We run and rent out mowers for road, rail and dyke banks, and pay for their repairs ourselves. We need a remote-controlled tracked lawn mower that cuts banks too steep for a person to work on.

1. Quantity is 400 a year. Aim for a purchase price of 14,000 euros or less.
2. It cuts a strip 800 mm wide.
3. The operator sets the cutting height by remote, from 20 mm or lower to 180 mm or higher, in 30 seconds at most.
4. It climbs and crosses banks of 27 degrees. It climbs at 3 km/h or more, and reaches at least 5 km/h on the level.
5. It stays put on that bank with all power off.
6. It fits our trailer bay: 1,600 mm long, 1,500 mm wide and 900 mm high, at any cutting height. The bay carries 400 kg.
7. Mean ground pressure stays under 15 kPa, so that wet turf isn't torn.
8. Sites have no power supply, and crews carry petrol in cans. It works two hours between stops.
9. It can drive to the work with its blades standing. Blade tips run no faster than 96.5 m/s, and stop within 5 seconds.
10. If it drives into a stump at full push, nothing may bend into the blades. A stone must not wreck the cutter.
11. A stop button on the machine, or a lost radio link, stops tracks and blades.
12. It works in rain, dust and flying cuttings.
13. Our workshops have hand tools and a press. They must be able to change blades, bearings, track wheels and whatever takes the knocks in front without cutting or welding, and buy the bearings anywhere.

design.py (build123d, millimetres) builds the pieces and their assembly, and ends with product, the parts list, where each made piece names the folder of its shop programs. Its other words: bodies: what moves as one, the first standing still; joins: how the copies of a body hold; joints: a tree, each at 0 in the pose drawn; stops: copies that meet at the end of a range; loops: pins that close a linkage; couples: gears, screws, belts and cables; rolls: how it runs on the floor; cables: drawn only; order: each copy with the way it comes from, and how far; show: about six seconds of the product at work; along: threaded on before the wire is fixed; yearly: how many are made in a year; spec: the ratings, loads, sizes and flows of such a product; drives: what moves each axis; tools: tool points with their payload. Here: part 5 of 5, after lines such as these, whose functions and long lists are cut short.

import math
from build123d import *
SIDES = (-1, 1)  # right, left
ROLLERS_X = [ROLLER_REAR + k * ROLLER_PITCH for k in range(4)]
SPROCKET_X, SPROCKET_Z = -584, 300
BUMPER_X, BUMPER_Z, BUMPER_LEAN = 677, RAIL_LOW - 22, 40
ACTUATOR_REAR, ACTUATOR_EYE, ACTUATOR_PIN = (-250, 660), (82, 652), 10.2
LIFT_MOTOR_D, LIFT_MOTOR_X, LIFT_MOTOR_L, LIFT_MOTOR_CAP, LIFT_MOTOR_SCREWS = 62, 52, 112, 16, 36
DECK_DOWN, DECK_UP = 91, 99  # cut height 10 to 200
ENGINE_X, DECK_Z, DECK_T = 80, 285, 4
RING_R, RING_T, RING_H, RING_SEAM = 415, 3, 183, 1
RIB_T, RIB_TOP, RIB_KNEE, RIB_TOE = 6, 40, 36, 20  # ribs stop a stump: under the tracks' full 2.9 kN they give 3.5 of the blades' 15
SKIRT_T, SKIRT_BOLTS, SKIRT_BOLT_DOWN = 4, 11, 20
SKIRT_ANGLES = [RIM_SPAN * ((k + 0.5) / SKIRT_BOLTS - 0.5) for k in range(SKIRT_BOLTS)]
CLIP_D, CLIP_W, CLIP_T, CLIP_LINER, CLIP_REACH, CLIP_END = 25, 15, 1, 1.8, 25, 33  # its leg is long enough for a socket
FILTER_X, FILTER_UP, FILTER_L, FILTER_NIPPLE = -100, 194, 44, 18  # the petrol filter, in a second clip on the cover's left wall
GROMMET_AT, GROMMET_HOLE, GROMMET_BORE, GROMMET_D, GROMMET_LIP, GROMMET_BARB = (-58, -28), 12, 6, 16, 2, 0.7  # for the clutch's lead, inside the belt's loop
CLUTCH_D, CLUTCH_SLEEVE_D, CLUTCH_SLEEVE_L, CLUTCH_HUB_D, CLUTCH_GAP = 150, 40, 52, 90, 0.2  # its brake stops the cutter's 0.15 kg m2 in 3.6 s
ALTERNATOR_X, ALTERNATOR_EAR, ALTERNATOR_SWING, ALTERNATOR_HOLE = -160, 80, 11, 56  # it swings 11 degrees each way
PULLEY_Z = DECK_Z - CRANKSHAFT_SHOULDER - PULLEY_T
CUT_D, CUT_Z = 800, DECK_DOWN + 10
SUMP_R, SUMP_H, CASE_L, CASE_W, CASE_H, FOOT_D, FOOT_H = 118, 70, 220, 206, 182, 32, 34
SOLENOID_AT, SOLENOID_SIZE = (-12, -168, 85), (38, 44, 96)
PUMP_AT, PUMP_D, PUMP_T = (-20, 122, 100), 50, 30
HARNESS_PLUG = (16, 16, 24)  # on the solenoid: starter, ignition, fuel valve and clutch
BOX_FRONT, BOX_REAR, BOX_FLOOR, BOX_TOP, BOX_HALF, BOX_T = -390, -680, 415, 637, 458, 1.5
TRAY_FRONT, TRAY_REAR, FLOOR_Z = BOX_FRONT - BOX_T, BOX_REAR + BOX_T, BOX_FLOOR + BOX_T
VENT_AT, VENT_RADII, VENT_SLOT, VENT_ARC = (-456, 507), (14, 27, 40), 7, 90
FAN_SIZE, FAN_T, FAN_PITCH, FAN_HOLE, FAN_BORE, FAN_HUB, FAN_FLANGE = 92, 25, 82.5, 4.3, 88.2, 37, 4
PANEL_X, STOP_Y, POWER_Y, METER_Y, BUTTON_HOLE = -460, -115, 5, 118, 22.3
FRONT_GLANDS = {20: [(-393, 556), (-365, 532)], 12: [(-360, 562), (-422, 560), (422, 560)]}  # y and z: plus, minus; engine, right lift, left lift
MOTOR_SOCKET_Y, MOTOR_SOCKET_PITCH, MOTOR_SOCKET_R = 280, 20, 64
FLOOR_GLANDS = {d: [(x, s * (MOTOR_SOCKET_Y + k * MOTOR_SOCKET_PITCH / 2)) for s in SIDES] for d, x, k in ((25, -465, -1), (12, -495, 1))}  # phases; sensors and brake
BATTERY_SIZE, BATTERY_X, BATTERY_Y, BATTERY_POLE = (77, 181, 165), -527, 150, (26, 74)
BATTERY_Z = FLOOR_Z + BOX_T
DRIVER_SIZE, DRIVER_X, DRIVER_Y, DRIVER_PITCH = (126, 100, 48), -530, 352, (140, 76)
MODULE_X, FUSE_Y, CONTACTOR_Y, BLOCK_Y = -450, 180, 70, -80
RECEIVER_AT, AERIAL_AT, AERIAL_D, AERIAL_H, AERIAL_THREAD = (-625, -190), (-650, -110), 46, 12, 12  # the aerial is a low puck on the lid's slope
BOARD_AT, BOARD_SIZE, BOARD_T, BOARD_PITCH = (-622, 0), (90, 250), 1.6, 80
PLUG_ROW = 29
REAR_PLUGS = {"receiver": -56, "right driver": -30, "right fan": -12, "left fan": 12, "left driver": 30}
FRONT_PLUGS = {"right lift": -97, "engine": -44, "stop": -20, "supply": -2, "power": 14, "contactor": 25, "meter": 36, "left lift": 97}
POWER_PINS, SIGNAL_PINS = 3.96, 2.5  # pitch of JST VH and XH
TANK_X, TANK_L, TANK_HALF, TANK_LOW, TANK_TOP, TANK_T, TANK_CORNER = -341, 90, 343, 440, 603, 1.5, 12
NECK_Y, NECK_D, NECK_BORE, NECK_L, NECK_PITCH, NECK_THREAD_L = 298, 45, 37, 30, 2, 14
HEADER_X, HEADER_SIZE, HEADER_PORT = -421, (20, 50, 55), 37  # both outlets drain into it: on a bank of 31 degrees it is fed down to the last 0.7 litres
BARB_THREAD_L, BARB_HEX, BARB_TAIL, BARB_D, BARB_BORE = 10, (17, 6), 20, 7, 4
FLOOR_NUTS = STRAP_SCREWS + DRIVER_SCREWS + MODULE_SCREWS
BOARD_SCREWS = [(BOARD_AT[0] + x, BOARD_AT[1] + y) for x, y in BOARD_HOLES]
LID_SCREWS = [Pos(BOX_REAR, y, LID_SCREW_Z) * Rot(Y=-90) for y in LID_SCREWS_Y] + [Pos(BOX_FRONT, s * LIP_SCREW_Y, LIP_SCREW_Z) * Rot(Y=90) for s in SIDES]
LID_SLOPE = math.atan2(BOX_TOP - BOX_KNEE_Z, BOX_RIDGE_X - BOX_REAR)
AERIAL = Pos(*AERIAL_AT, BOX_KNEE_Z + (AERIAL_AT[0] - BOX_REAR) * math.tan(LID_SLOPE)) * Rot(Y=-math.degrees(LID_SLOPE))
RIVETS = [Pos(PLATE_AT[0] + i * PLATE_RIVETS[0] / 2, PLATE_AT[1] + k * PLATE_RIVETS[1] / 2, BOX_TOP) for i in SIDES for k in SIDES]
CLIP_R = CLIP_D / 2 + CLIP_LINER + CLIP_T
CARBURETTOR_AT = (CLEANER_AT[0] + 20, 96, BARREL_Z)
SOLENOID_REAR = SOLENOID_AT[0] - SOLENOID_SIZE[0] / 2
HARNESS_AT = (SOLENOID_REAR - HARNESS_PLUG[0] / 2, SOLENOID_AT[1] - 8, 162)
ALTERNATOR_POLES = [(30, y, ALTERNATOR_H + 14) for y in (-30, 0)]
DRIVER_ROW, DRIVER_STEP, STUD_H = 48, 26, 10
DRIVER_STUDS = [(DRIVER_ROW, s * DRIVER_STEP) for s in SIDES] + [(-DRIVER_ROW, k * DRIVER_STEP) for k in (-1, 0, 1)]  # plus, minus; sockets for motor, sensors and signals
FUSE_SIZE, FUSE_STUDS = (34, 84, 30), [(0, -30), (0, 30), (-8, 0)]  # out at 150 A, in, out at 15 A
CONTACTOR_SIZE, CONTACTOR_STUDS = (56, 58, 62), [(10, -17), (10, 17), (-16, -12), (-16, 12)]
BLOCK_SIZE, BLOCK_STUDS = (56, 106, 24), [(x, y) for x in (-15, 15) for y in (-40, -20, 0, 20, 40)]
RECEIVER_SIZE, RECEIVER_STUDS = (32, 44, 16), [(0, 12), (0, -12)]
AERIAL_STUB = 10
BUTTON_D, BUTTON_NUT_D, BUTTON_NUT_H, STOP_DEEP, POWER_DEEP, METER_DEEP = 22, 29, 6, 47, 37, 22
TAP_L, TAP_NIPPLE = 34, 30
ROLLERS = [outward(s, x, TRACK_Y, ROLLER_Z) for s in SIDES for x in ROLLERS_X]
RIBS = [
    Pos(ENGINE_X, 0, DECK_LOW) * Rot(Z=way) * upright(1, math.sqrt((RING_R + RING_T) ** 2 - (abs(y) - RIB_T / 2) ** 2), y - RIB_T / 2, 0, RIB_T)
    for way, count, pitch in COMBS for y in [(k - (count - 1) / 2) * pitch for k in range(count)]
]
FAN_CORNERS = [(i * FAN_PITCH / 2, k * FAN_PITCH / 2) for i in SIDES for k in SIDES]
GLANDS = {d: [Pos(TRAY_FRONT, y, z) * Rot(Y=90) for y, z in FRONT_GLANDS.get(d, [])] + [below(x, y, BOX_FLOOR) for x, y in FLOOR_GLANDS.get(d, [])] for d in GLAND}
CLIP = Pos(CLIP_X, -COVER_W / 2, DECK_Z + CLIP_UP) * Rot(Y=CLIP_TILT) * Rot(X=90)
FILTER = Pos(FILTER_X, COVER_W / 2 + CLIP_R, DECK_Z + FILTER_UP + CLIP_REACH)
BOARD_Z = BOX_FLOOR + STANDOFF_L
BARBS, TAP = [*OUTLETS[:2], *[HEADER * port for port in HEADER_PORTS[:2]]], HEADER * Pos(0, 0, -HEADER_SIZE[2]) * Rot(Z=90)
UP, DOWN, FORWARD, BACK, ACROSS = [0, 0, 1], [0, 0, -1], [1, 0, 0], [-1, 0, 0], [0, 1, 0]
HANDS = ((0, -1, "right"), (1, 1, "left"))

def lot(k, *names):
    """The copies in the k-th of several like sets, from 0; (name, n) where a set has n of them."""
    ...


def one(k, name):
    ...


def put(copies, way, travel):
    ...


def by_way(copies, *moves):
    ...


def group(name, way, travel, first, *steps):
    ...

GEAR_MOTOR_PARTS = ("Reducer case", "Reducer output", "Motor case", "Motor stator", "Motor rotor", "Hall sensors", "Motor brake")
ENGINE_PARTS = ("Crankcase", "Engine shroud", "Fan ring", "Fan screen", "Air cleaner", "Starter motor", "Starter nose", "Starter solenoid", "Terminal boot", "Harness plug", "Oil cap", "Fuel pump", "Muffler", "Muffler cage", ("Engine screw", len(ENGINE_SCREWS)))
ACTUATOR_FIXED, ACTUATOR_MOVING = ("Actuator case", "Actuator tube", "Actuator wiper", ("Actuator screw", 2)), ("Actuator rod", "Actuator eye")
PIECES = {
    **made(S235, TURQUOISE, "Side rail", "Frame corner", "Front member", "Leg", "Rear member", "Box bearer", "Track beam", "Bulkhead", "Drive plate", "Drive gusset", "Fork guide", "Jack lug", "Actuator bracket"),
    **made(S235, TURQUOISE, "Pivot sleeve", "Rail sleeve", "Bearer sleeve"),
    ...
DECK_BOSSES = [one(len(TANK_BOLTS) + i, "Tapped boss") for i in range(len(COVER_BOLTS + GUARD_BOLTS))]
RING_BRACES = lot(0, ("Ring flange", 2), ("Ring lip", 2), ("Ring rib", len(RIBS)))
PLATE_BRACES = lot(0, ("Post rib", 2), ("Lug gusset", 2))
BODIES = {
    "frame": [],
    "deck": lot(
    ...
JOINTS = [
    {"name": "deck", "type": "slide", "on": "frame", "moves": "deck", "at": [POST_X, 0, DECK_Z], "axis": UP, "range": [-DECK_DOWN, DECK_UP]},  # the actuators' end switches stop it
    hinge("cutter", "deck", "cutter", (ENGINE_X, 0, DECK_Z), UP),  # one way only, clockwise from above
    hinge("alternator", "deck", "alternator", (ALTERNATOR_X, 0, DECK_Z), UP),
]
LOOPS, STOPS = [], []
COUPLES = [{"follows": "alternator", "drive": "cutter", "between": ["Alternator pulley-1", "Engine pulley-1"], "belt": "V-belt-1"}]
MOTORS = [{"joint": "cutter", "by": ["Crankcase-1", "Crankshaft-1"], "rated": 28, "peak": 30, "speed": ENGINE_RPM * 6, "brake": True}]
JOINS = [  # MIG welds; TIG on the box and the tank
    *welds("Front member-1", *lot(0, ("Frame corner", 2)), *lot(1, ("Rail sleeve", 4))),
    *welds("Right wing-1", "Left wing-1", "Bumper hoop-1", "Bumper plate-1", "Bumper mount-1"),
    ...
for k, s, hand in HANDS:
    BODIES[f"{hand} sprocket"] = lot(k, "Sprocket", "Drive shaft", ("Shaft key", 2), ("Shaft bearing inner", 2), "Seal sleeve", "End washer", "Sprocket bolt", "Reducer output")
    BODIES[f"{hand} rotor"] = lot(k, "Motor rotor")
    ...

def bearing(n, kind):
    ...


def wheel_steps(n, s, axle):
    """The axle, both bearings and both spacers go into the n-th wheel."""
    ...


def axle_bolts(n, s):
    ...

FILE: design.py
def frame_steps(k, s):
    out = [0, s, 0]
    return [
        put(lot(k, ("Pivot sleeve", 2), ("Rail sleeve", 2)), out, 60), put(lot(k, ("Tapped boss", 2)), UP, 30), put(one(k, "Rail cap"), BACK, 30), put(lot(k, ("Leg", 2)), out, 100),
        put(one(k, "Track beam"), out, 100), put(lot(k, ("Bulkhead", 2), "Jack lug"), DOWN, 240), put(one(k, "Drive plate"), [0, -s, 0], 40),
        put(one(k, "Drive gusset"), UP, 60), put(one(k, "Fork guide"), UP, 60), put(one(k, "Actuator bracket"), out, 40),
    ]


def running_gear_steps(k, s, hand):
    out, inboard, n = [0, s, 0], [0, -s, 0], len(ROLLERS) + k
    steps = [put(one(k, "Beam bolt"), UP, 40), put(one(k, "Beam nut"), DOWN, 200)]
    for i in range(k * len(ROLLERS_X), (k + 1) * len(ROLLERS_X)):
        steps += [*group(f"roller {i + 1}", DOWN, 160, one(i, "Roller"), *wheel_steps(i, s, one(i, "Roller axle"))), *axle_bolts(i, s)]
    return steps + [
        *group(f"{hand} fork", FORWARD, 200, one(k, "Fork slider"), put(one(k, "Slider nut"), BACK, 30), put(one(k, "Idler fork"), FORWARD, 30)),
        *group(f"{hand} idler", FORWARD, 200, one(k, "Idler"), *wheel_steps(n, s, one(k, "Idler axle"))), *axle_bolts(n, s),
        put(one(2 * k, "Jam nut"), UP, 50), put(one(2 * k + 1, "Jam nut"), UP, 50), put(one(k, "Jack screw"), BACK, 120),
        *group(
            f"{hand} axle", out, 130, one(k, "Drive shaft"), put(bearing(2 * k, "Shaft"), inboard, 70), put(bearing(2 * k + 1, "Shaft"), out, 80), put(one(k, "Axle housing"), out, 120),
            put(one(k, "Shaft seal"), out, 60), put(one(k, "Seal sleeve"), out, 60), put(lot(k, ("Shaft key", 2)), FORWARD, 60),
        ),
        put(one(k, "Shaft shim"), inboard, 60), put(lot(k, *GEAR_MOTOR_PARTS), inboard, 60), put(lot(k, ("Housing screw", 4)), out, 100),
        put(one(k, "Sprocket"), out, 120), put(one(k, "End washer"), out, 30), put(one(k, "Sprocket bolt"), out, 40),
    ]


def lift_steps(k, s, hand):
    out, inboard = [0, s, 0], [0, -s, 0]
    steps = [
        put(one(k, "Guide bracket"), UP, 250), *[by_way(lot(2 * k + i, "Bracket bolt"), [0, -s * 80, 0], [way * 40, 0, 0], [0, 0, 300]) for i, way in enumerate(SIDES)],
        put(one(k, "Bracket shim"), UP, 100), put(lot(k, ("Bracket nut", 2)), out, 30),
        put(one(k, "Ball bush"), UP, 200), put(lot(k, ("Bush screw", 4)), UP, 150), put(one(k, "Post cap"), UP, 30), put(one(k, "Cap screw"), UP, 40),
    ]
    for n in (2 * k, 2 * k + 1):
        steps += [
            *group(f"hanger {n + 1}", UP, 300, one(n, "Deck hanger"), put(lot(n, ("Hanger bush", 2)), out, 20)),
            put(one(2 * n + 1, "Hanger bolt"), inboard, 40), put(one(2 * n + 1, "Hanger nut"), out, 30),
            put(one(n, "Pivot bush"), out, 30), put(one(n, "Lift crank"), out, 30),
            put(one(2 * n, "Pivot washer"), out, 20), put(one(n, "Pivot bolt"), out, 100), put(one(2 * n + 1, "Pivot washer"), inboard, 30), put(one(n, "Pivot nut"), inboard, 30),
            put(one(2 * n, "Hanger bolt"), inboard, 40), put(one(2 * n, "Hanger nut"), out, 30),
        ]
    return steps + [
        *group(f"{hand} tie bar", UP, 100, one(k, "Tie bar"), put(lot(k, ("Tie lug", 2)), UP, 40), put(lot(k, ("Tie bush", 2)), out, 30)),
        put(lot(k, ("Tie bolt", 2)), inboard, 50), put(lot(k, ("Tie nut", 2)), out, 30),
        put(lot(k, *ACTUATOR_FIXED, *ACTUATOR_MOVING), UP, 100), put(lot(k, "Rear pin", "Rod pin"), out, 70), put(lot(k, ("Pin nut", 2)), inboard, 20),
    ]


def skirt_steps(k, way, skirt):
    radial = [[way * math.cos(math.radians(a)), way * math.sin(math.radians(a)), 0] for a in SKIRT_ANGLES]
    steps = [put(skirt, [way, 0, 0], 40)]
    for n, line in enumerate(radial, k * SKIRT_BOLTS):
        steps += [put(one(n, "Skirt bolt"), line, 25), put(one(n, "Skirt nut"), [-v for v in line], 15)]
    return steps


def gland_steps(name, d):
    front = len(FRONT_GLANDS.get(d, []))
    copies, nuts = (lot(0, (piece, len(GLANDS[d]))) for piece in (name, f"{name} nut"))
    steps = [put(copies[:front], FORWARD, 15), put(nuts[:front], BACK, 15), put(copies[front:], DOWN, 15), put(nuts[front:], UP, 250)]
    return [step for step in steps if step["put"]]


def fan_steps(k, s):
    nuts = [put(one(4 * k + i, "Fan nut"), [math.copysign(1, x), 0, 0], 10) for i, (x, _) in enumerate(FAN_CORNERS)]
    return [put(one(k, "Fan filter"), UP, 200), put(lot(k, "Fan frame", "Fan rotor"), UP, 200), *nuts, put(lot(k, ("Fan screw", 4)), [0, s, 0], 20)]


SLOPE = [math.cos(math.radians(BUMPER_LEAN)), 0, math.sin(math.radians(BUMPER_LEAN))]
OFF_LID = [-math.sin(LID_SLOPE), 0, math.cos(LID_SLOPE)]
LID_NUTS, LID_BOLTS = [one(len(FLOOR_NUTS) + i, "Clinch nut") for i in range(len(LID_SCREWS))], lot(0, ("Lid screw", len(LID_SCREWS)))
ORDER = [  # each weldment is powder coated before anything is pressed into it or bolted to it
    {"put": ["Front member-1"]}, put(lot(1, ("Rail sleeve", 4)), FORWARD, 60), put(lot(0, ("Frame corner", 2)), UP, 80), put(lot(0, ("Side rail", 2)), UP, 80),
    *frame_steps(0, -1), *frame_steps(1, 1), put("Rear member-1", UP, 120), put("Fuel header-1", DOWN, 30), put(lot(0, ("Box bearer", 2)), UP, 60), put(lot(0, ("Bearer sleeve", 4)), UP, 40),
    put("Hose barb-3", [0, -1, 0], 30), put("Hose barb-4", ACROSS, 30), put("Fuel tap-1", DOWN, 30),
    *group(
        "box", UP, 150, "Box tray-1", put("Box end-1", [0, -1, 0], 30), put("Box end-2", ACROSS, 30),
        put(lot(0, ("Clinch nut", len(FLOOR_NUTS)), ("Standoff", len(BOARD_SCREWS))), DOWN, 20), put(LID_NUTS[:-2], FORWARD, 20), put(LID_NUTS[-2:], BACK, 20),
    ),
    put(lot(0, ("Box bolt", 4)), UP, 250), put(lot(0, ("Box nut", 4)), DOWN, 40),
    *gland_steps("Motor gland", 25), *gland_steps("Large gland", 20), *gland_steps("Small gland", 12), *fan_steps(0, -1), *fan_steps(1, 1),
    put(lot(0, ("Battery cradle", 2), ("Motor driver", 2), "Main fuse", "Contactor", "Distribution block", "Receiver", "Control board"), UP, 250),
    put(lot(0, ("Battery", 2)), UP, 250),
    *[step for k, _, hand in HANDS for step in group(f"{hand} strap", UP, 250, one(k, "Battery strap"), put(one(k, "Battery pad"), DOWN, 200))],
    put(lot(0, ("Floor screw", len(FLOOR_NUTS)), ("Board screw", len(BOARD_SCREWS))), UP, 250),
    *[step for k, s, hand in HANDS for step in running_gear_steps(k, s, hand)],

    *group(
        "deck", DOWN, 700, "Deck plate-1", put(lot(0, "Deck ring", ("Deck rim", 2), ("Post doubler", 2), "Clutch stop"), DOWN, 30), put(lot(0, ("Deck lug", 4), ("Post socket", 2), "Belt lug") + DECK_BOSSES, UP, 30),
        put(PLATE_BRACES, DOWN, 200), put(RING_BRACES, DOWN, 200), put("Grommet-1", UP, 20), put("Belt nut-1", UP, 30), put("Belt screw-1", FORWARD, 60),
        put(lot(0, ("Guide post", 2)), UP, 60), put(lot(0, ("Post bolt", 2)), DOWN, 200),
        put(lot(0, *ENGINE_PARTS, "Crankshaft"), UP, 400), put(lot(0, "Alternator case", "Alternator rotor"), UP, 400), put(lot(0, ("Engine bolt", 4), ("Alternator bolt", 2)), DOWN, 200), put(lot(0, ("Alternator nut", 2)), UP, 200),
        put(lot(0, "Crankshaft key", "Alternator key"), FORWARD, 20), put(lot(0, "Engine pulley", "Alternator pulley"), DOWN, 200), put("End washer-4", DOWN, 200), put("Pulley bolt-1", DOWN, 200),
        {"put": ["V-belt-1"], "in_place": "wound"},  # endless: it is laid over the pulleys with the alternator swung forward
        put(lot(0, "Clutch field", "Clutch rotor", "Clutch output"), DOWN, 200), put("End washer-3", DOWN, 200), put("Hub bolt-1", DOWN, 200),
        *group("guard", DOWN, 200, "Belt guard-1", put(lot(0, ("Guard end", 2)), UP, 100)), put(lot(0, ("Guard bolt", 4)), DOWN, 200), put("Cutter hub-1", DOWN, 200),
        *group("cutter", DOWN, 60, "Blade carrier-1", put(lot(0, ("Blade", 2)), DOWN, 40), put(lot(0, ("Blade bush", 2)), DOWN, 40), put(lot(0, ("Blade bolt", 2)), DOWN, 60), put(lot(0, ("Blade nut", 2)), UP, 30)),
        put(lot(0, ("Carrier bolt", 4)), DOWN, 100),
        put("Alternator cover-1", UP, 300), put(lot(0, ("Cover bolt", 4)), UP, 300), put("Cable clip-1", [0, -1, 0], 30), put("Clip bolt-1", [0, -1, 0], 30), put("Clip nut-1", ACROSS, 15),
        *group("filter", ACROSS, 30, "Cable clip-2", put("Fuel filter-1", FORWARD, 80)), put("Clip bolt-2", ACROSS, 30), put("Clip nut-2", [0, -1, 0], 15),
        *skirt_steps(0, 1, "Deck flap-1"), *skirt_steps(1, -1, "Deck flap-2"),
    ),
    *[step for k, s, hand in HANDS for step in lift_steps(k, s, hand)],
    *group(
        "lid", UP, 250, "Box lid-1", put(lot(0, "Stop button body", "Stop button head", "Power button body", "Power button head", "Voltmeter"), UP, 60),
        put(lot(0, "Stop button nut", "Power button nut"), DOWN, 50), put("Stop button contacts-1", DOWN, 30),
        put("Rating plate-1", UP, 20), put(lot(0, ("Plate rivet", len(RIVETS))), UP, 20), put("Aerial-1", OFF_LID, 20), put("Aerial nut-1", [-v for v in OFF_LID], 20),
    ),
    put(LID_BOLTS[:-2], BACK, 20), put(LID_BOLTS[-2:], FORWARD, 20),
    *group(
        "tank", UP, 300, "Tank back-1", put("Tank wrap-1", FORWARD, 120), put(["Filler neck-1", "Outlet boss-3"], UP, 20), put(lot(0, ("Outlet boss", 2)), DOWN, 20),
        put("Tank ear-1", [0, -1, 0], 20), put("Tank ear-2", ACROSS, 20), put(lot(0, ("Hose barb", 2)), DOWN, 30), put("Tank breather-1", UP, 30),
    ),
    put(lot(0, ("Tank bolt", 4)), UP, 200), put(lot(0, "Fuel cap", "Cap key"), UP, 40),
    {"put": lot(0, ("Track", 2)), "in_place": "wound"},  # endless: each is levered on from the side with its idler drawn back
    *group(
        "bumper", FORWARD, 300, "Bumper hoop-1", put("Bumper brace-1", [SLOPE[2], 0, -SLOPE[0]], 250), put("Right wing-1", [0, -1, 0], 400), put("Left wing-1", ACROSS, 400),
        put("Bumper plate-1", SLOPE, 30), put(lot(0, ("Bumper mount", 2)), BACK, 100),
    ),
    by_way(lot(0, ("Bumper bolt", 4)), [-160, 0, 0], [0, 0, 250]),
]

RED, DARK, GREY = "#c8201c rubber", "black rubber", "grey rubber"
MAIN_LEAD, DRIVER_LEAD, MOTOR_LEAD, CONDUIT, HOSE = 9, 7, 15.5, 12, 10  # 25 mm2, 10 mm2, 3 x 10 mm2 in a thin sheath, 25 mm2 in conduit
CONTROL_LEAD, SUPPLY_LEAD = 7, 2.8  # 6 x 0.75 mm2 and one of 1.25 mm2, for JST VH
SIGNAL_LEAD, THIN_LEAD, COIL_LEAD = 5, 3.5, 1.8  # up to eight cores, two cores and one, all of 0.33 mm2 or less, for JST XH
CABLE_BEND = 3.5  # in diameters


def cable(d, finish, *corners):
    """Straight runs and round bends through the corners; a corner that isn't on the frame ends with its body."""
    bodies, points = [c[3] if len(c) > 3 else "frame" for c in corners], [Vector(*c[:3]) for c in corners]
    ways = [(b - a).normalized() for a, b in zip(points, points[1:])]
    through = [(bodies[0], points[0], ways[0])]
    for body, point, come, go in zip(bodies[1:], points[1:], ways, ways[1:]):
        reach = CABLE_BEND * d * math.tan(math.radians(come.get_angle(go)) / 2)
        through += [(body, point - come * reach, come), (body, point + go * reach, go)]
    through.append((bodies[-1], points[-1], ways[-1]))
    return {"d": d, "finish": finish, "through": [[body, [round(v, 1) for v in at], [round(v, 3) for v in way]] for body, at, way in through]}


def over(z, start, *rest):
    """Corners of a lead that rises from one terminal to the height z, passes the places (x, y), and drops onto the other."""
    return [start, (*start[:2], z), *[(*place[:2], z) for place in rest], rest[-1]]


def studs(x, y, size, places):
    return [(x + i, y + k, FLOOR_Z + size[2] + STUD_H) for i, k in places]


def plug(name, pin=0):
    x, y = (PLUG_ROW, FRONT_PLUGS[name]) if name in FRONT_PLUGS else (-PLUG_ROW, REAR_PLUGS[name])
    return BOARD_AT[0] + x, BOARD_AT[1] + y + pin, BOARD_Z + BOARD_T


def on_deck(*corners):
    return [(ENGINE_X + x, y, DECK_Z + z, "deck") for x, y, z in corners]


def through_clip(up, out):
    """Two corners of a cable that lies so far from the middle of the clip on the cover."""
    return [(*(CLIP * Pos(x, CLIP_REACH + up, CLIP_R + out)).position, "deck") for x in (-90, 45)]


def to_lid(button, deep, name, z, way):
    """A lead from the lid, with a loop behind the batteries: the lid can be laid aside before it is unplugged."""
    x, y, _ = plug(name)
    return over(z, (PANEL_X, button, BOX_TOP - deep), (PANEL_X - 20, y), (x + 18, y), (x + 18, y + way * LID_LOOP), (x - 38, y + way * LID_LOOP), (x - 38, y), plug(name))


POLE_X, POLE_Z = BATTERY_X + BATTERY_POLE[0], BATTERY_Z + BATTERY_SIZE[2] + 5 + MAIN_LEAD / 2
INNER_POLE, OUTER_POLE = BATTERY_Y - BATTERY_POLE[1], BATTERY_Y + BATTERY_POLE[1]
FUSE_OUT, FUSE_IN, FUSE_BRANCH = studs(MODULE_X, FUSE_Y, FUSE_SIZE, FUSE_STUDS)
MAIN_OUT, MAIN_IN, *COIL = studs(MODULE_X, CONTACTOR_Y, CONTACTOR_SIZE, CONTACTOR_STUDS)
MINUS, PLUS = studs(MODULE_X, BLOCK_Y, BLOCK_SIZE, BLOCK_STUDS[:5]), studs(MODULE_X, BLOCK_Y, BLOCK_SIZE, BLOCK_STUDS[5:])
SERVO_SOCKET, AERIAL_SOCKET = studs(*RECEIVER_AT, RECEIVER_SIZE, RECEIVER_STUDS)
(PLUS_GLAND, MINUS_GLAND), (ENGINE_GLAND, *LIFT_GLANDS) = FRONT_GLANDS[20], FRONT_GLANDS[12]
LID_LOOP, AERIAL_TURN = 170, (AERIAL * Pos(0, 0, -36)).position
ALTERNATOR_PLUS, ALTERNATOR_MINUS = [(ALTERNATOR_X - ENGINE_X + x, y, z) for x, y, z in ALTERNATOR_POLES]
TAP_END, FILTER_ENDS = tuple((TAP * Pos(TAP_NIPPLE, 0, 10 - TAP_L)).position), [(*(FILTER * Pos(k * (FILTER_L / 2 + FILTER_NIPPLE), 0)).position, "deck") for k in SIDES]
BARB_ENDS = [tuple((place * Pos(0, 0, BARB_HEX[1] + BARB_TAIL)).position) for place in BARBS]
CLUTCH_LEAD, CLUTCH_LEAD_Z = Vector(GROMMET_AT[0] - ENGINE_X, GROMMET_AT[1]), PULLEY_Z - DECK_Z - 20

# Supply: 24 V from two 12 V blocks in series, 150 A behind the fuse. Starter (60 A) and alternator (28 V, 90 A) hang on this rail,
#   ahead of the contactor: the alternator never loses its battery. The frame carries no current.
#   The contactor (200 A) passes it to the block, and that to each motor driver: 60 A (150 A peak in the phases).
#   The control board takes 24 V, 4 A from the 15 A fuse, and makes 5 V, 0.5 A for itself, the receiver and the lift's sensors.
#   Its bridges have a rail of their own, 24 V, 8 A, from a 10 A branch of the block: it is dead when the contactor drops.
#   Downhill the motors feed the rail: the controller reads its voltage, and slows the tracks above 29.5 V.
# Travel motors: three phases from their drivers; Hall sensors and spring brake by a second cable from the same driver.
# Lift actuators: 3 A each from a full bridge of its own, with current sensing; the same cable brings back both Hall sensors.
#   The controller holds the two counts within 0.2 mm, and stops both if one stalls or falls silent.
# Blade clutch: 2 A from a half bridge, raised over two seconds, by the engine's control cable and its plug. Without current its brake is on,
#   so the engine starts, charges and travels with the blades standing.
# Starter solenoid, ignition and fuel valve: a relay each on the board, by the same cable. The valve needs current to stay open,
#   so a broken cable or a pulled plug brakes the blades and stops the engine. Fans and voltmeter: the board's switched 24 V.
# Receiver: 5 V and six channels at the board; its aerial sits on the lid. The power button switches the board's 24 V.
# Stop button: one contact feeds all relay coils and the contactor, so drivers, lift and clutch lose their supply, the brakes of tracks and blades close,
#   the fuel is cut off and the ignition is earthed; the other tells the controller.
# Plugs on the board: VH with 2 pins (power button), 4 (supply), 6 (both lifts) and 7 (engine); XH with 2 (fans and voltmeter), 3 (contactor),
#   4 (both drivers), 5 (stop button) and 8 (receiver). Like plugs have like pins.
# Leads end in ring terminals and keyed plugs, and the petrol hoses in spring clips
CABLES = [
    cable(MAIN_LEAD, DARK, (POLE_X, -INNER_POLE, POLE_Z), (POLE_X, INNER_POLE, POLE_Z)),
    cable(MAIN_LEAD, RED, (POLE_X, OUTER_POLE, POLE_Z), (*FUSE_IN[:2], POLE_Z), FUSE_IN),
    cable(MAIN_LEAD, RED, *over(525, FUSE_OUT, MAIN_IN)),
    cable(MAIN_LEAD, RED, *over(525, MAIN_OUT, PLUS[4])),
    cable(MAIN_LEAD, DARK, (POLE_X, -OUTER_POLE, POLE_Z), (MINUS[0][0], -OUTER_POLE, POLE_Z), (MINUS[0][0], -OUTER_POLE, 484), (*MINUS[0][:2], 484), MINUS[0]),
    cable(SUPPLY_LEAD, RED, *over(470, FUSE_BRANCH, (-483, 140), (-483, 4), plug("supply", 1.5 * POWER_PINS))),
    *[cable(SUPPLY_LEAD, DARK, *over(z, MINUS[4], (-482, y), plug("supply", pin * POWER_PINS))) for z, y, pin in ((474, 0, 0.5), (466, -4, -0.5))],
    cable(SUPPLY_LEAD, RED, *over(479, PLUS[2], (-450, -56), (-490, -8), plug("supply", -1.5 * POWER_PINS))),
    *[cable(COIL_LEAD, colour, *over(z, stud, (-484, 30), plug("contactor", -pin * SIGNAL_PINS))) for stud, pin, colour, z in zip(COIL, SIDES, (RED, DARK), (502, 508))],
    *[cable(SIGNAL_LEAD, GREY, *to_lid(*lead)) for lead in ((STOP_Y, STOP_DEEP, "stop", 558, -1), (POWER_Y, POWER_DEEP, "power", 558, 1), (METER_Y, METER_DEEP, "meter", 551, 1))],
    cable(SIGNAL_LEAD, GREY, *over(470, SERVO_SOCKET, plug("receiver"))),
    cable(2, DARK, *over(AERIAL_TURN.Z, AERIAL_SOCKET, (-645, AERIAL_SOCKET[1]), (-645, -380), (AERIAL_TURN.X, -380), tuple(AERIAL_TURN))[:-1], tuple((AERIAL * Pos(0, 0, -AERIAL_STUB)).position)),
    cable(
        CONDUIT, DARK, FUSE_OUT, (*FUSE_OUT[:2], PLUS_GLAND[1]), (-444, 100, PLUS_GLAND[1]), (-444, *PLUS_GLAND), (-260, *PLUS_GLAND), (-260, -215, 544),
        *through_clip(CONDUIT / 2, 0), *on_deck((SOLENOID_REAR, SOLENOID_AT[1] - 8, 115)),
    ),
    cable(
        CONDUIT, DARK, MINUS[1], (*MINUS[1][:2], MINUS_GLAND[1]), (-444, -170, MINUS_GLAND[1]), (-444, *MINUS_GLAND), (-278, *MINUS_GLAND), (-278, -205, 526),
        *through_clip(-CONDUIT / 2, 0), *on_deck((-92, -85, 90)),
    ),
    cable(
        CONTROL_LEAD, DARK, plug("engine"), (*plug("engine")[:2], 582), (-422, FRONT_PLUGS["engine"], 582), (-422, -300, ENGINE_GLAND[1]), (-422, *ENGINE_GLAND), (-330, *ENGINE_GLAND), (-246, ENGINE_GLAND[0], 576), (-246, -232, 552),
        *through_clip(0, 9), *on_deck((HARNESS_AT[0] - HARNESS_PLUG[0] / 2, *HARNESS_AT[1:])),
    ),
    cable(
        SIGNAL_LEAD, DARK,
        *on_deck(
            (*tuple(CLUTCH_LEAD.normalized() * (CLUTCH_D / 2 - 2))[:2], CLUTCH_LEAD_Z), (CLUTCH_LEAD.X, CLUTCH_LEAD.Y, CLUTCH_LEAD_Z), (CLUTCH_LEAD.X, CLUTCH_LEAD.Y, 30), (-130, -205, 30),
            (HARNESS_AT[0], -205, HARNESS_AT[2]), (HARNESS_AT[0], HARNESS_AT[1] - HARNESS_PLUG[1] / 2, HARNESS_AT[2]),
        ),
    ),
    cable(MAIN_LEAD, RED, *on_deck(*over(214, (*SOLENOID_AT[:2], SOLENOID_AT[2] + SOLENOID_SIZE[2]), (-100, -196), (-150, -130), ALTERNATOR_PLUS))),
    cable(MAIN_LEAD, DARK, *on_deck(ALTERNATOR_MINUS, (ALTERNATOR_MINUS[0], 0, 198), (-145, 0, 198), (-145, 0, 115), (-CASE_L / 2, 0, 115))),
    cable(HOSE, DARK, TAP_END, (HEADER_X, 200, TAP_END[2]), (-372, 268, TAP_END[2]), (-372, 268, 412), (-262, 268, 412), (-262, 300, 540), (-215, *FILTER_ENDS[0][1:]), FILTER_ENDS[0]),  # petrol
    cable(HOSE, DARK, FILTER_ENDS[1], (-20, *FILTER_ENDS[1][1:]), *on_deck((-112, *PUMP_AT[1:]), (PUMP_AT[0] - PUMP_D, *PUMP_AT[1:]))),
    cable(HOSE, DARK, *on_deck((PUMP_AT[0] + PUMP_D, *PUMP_AT[1:]), (CARBURETTOR_AT[0] - 25, *PUMP_AT[1:]))),
]
for k, s, hand in HANDS:
    DRIVER_PLUS, DRIVER_MINUS, *SOCKETS = studs(DRIVER_X, s * DRIVER_Y, DRIVER_SIZE, DRIVER_STUDS)
    SIGNALS, SENSORS, PHASES = SOCKETS[::-s]
    LIFT_PLUG, LIFT_MOTOR = plug(f"{hand} lift"), (ACTUATOR_REAR[0] + LIFT_MOTOR_X - LIFT_MOTOR_D / 2, s * 350, ACTUATOR_REAR[1], f"{hand} actuator")
    CABLES += [
        *[
            cable(DRIVER_LEAD, colour, *over(z, stud, (x, stud[1] + s * aside), (x, end[1]), end))
            for colour, stud, end, x, aside, z in ((RED, PLUS[1 + 2 * k], DRIVER_PLUS, -420, 36, 501), (DARK, MINUS[2 + k], DRIVER_MINUS, -410, 18, 510))
        ],
        *[
            cable(d, colour, *over(z, socket, (*FLOOR_GLANDS[gland][k], SPROCKET_Z)), (SPROCKET_X + MOTOR_SOCKET_R, FLOOR_GLANDS[gland][k][1], SPROCKET_Z))
            for d, colour, z, socket, gland in ((MOTOR_LEAD, DARK, 530, PHASES, 25), (DRIVER_LEAD, GREY, 500, SENSORS, 12))
        ],
        cable(SIGNAL_LEAD, GREY, *over(495, SIGNALS, (-625, s * 340), plug(f"{hand} driver"))),
        cable(THIN_LEAD, GREY, plug(f"{hand} fan"), (*plug(f"{hand} fan")[:2], VENT_AT[1]), (-650, s * 440, VENT_AT[1]), (VENT_AT[0] - FAN_SIZE / 2, s * 440, VENT_AT[1])),
        cable(
            CONTROL_LEAD, DARK, LIFT_PLUG, (*LIFT_PLUG[:2], 540), (LIFT_PLUG[0], LIFT_GLANDS[k][0], 540), (-530, *LIFT_GLANDS[k]), (-345, *LIFT_GLANDS[k]),
            (-345, LIFT_GLANDS[k][0], 620), (-290, *LIFT_MOTOR[1:]), LIFT_MOTOR,
        ),
        cable(HOSE, DARK, BARB_ENDS[k], (*BARB_ENDS[k][:2], BARB_ENDS[2 + k][2]), (HEADER_X, s * 280, BARB_ENDS[2 + k][2]), BARB_ENDS[2 + k]),
    ]

product = {
    "name": "Radio-controlled tracked slope mower, 800 mm cut",
    "yearly": 400,
    "pieces": PIECES,
    "bodies": BODIES,
    "joins": JOINS,
    "joints": JOINTS,
    "stops": STOPS,
    "loops": LOOPS,
    "couples": COUPLES,
    "drives": MOTORS,
    "tools": [{"on": "Cutter hub-1", "at": [ENGINE_X, 0, CUT_Z], "payload_kg": 0}],
    "rolls": {"along": FORWARD, "wheels": [["right roller 2", "Roller-2"]], "driven_by": "right roller 2"},
    "cables": CABLES,
    "order": ORDER,
    "show": [
        {"move": {"right lift": 30, "left lift": 30}, "seconds": 1.5},
        {"move": {"right lift": -40, "left lift": -40, "cutter": -720}, "seconds": 2},
        {"move": {"right drive": 360, "left drive": 360, "cutter": -2880}, "seconds": 3, "steady": True},
    ],
    "spec": {
        "size": [1450, 1330, 700],
        "grams": 332000,
        "volts": 24,
        "work": [{"drive": "right lift", "by": "motor", "out": "deck", "travel": DECK_DOWN + DECK_UP, "newtons": 520, "rated": 3000}],  # half the deck's weight
        "loads": [
            *[{"joint": f"{hand} drive", "newton_metres": 150} for *_, hand in HANDS],
            {"on": "Ring rib-5", "newtons": 2900, "way": BACK, "at": list((RIBS[4] * Pos(RIB_TOE, 2 * RIB_T - RING_H, RIB_T / 2)).position)},  # a stump, at both tracks' peak torque
        ],
        "flows": [  # from the neck to each outlet, and from each of their hoses through header and tap
            *[{"of": "petrol", "bar": 0, "in": [TANK_X, NECK_Y, TANK_TOP + NECK_L / 2], "out": [x, y, z + 2], "bore": 3} for x, y, z in BARB_ENDS[:2]],
            *[{"of": "petrol", "bar": 0, "in": [x, y - math.copysign(2, y), z], "out": [TAP_END[0], TAP_END[1] - 2, TAP_END[2]], "bore": 3} for x, y, z in BARB_ENDS[2:]],
        ],
    },
}
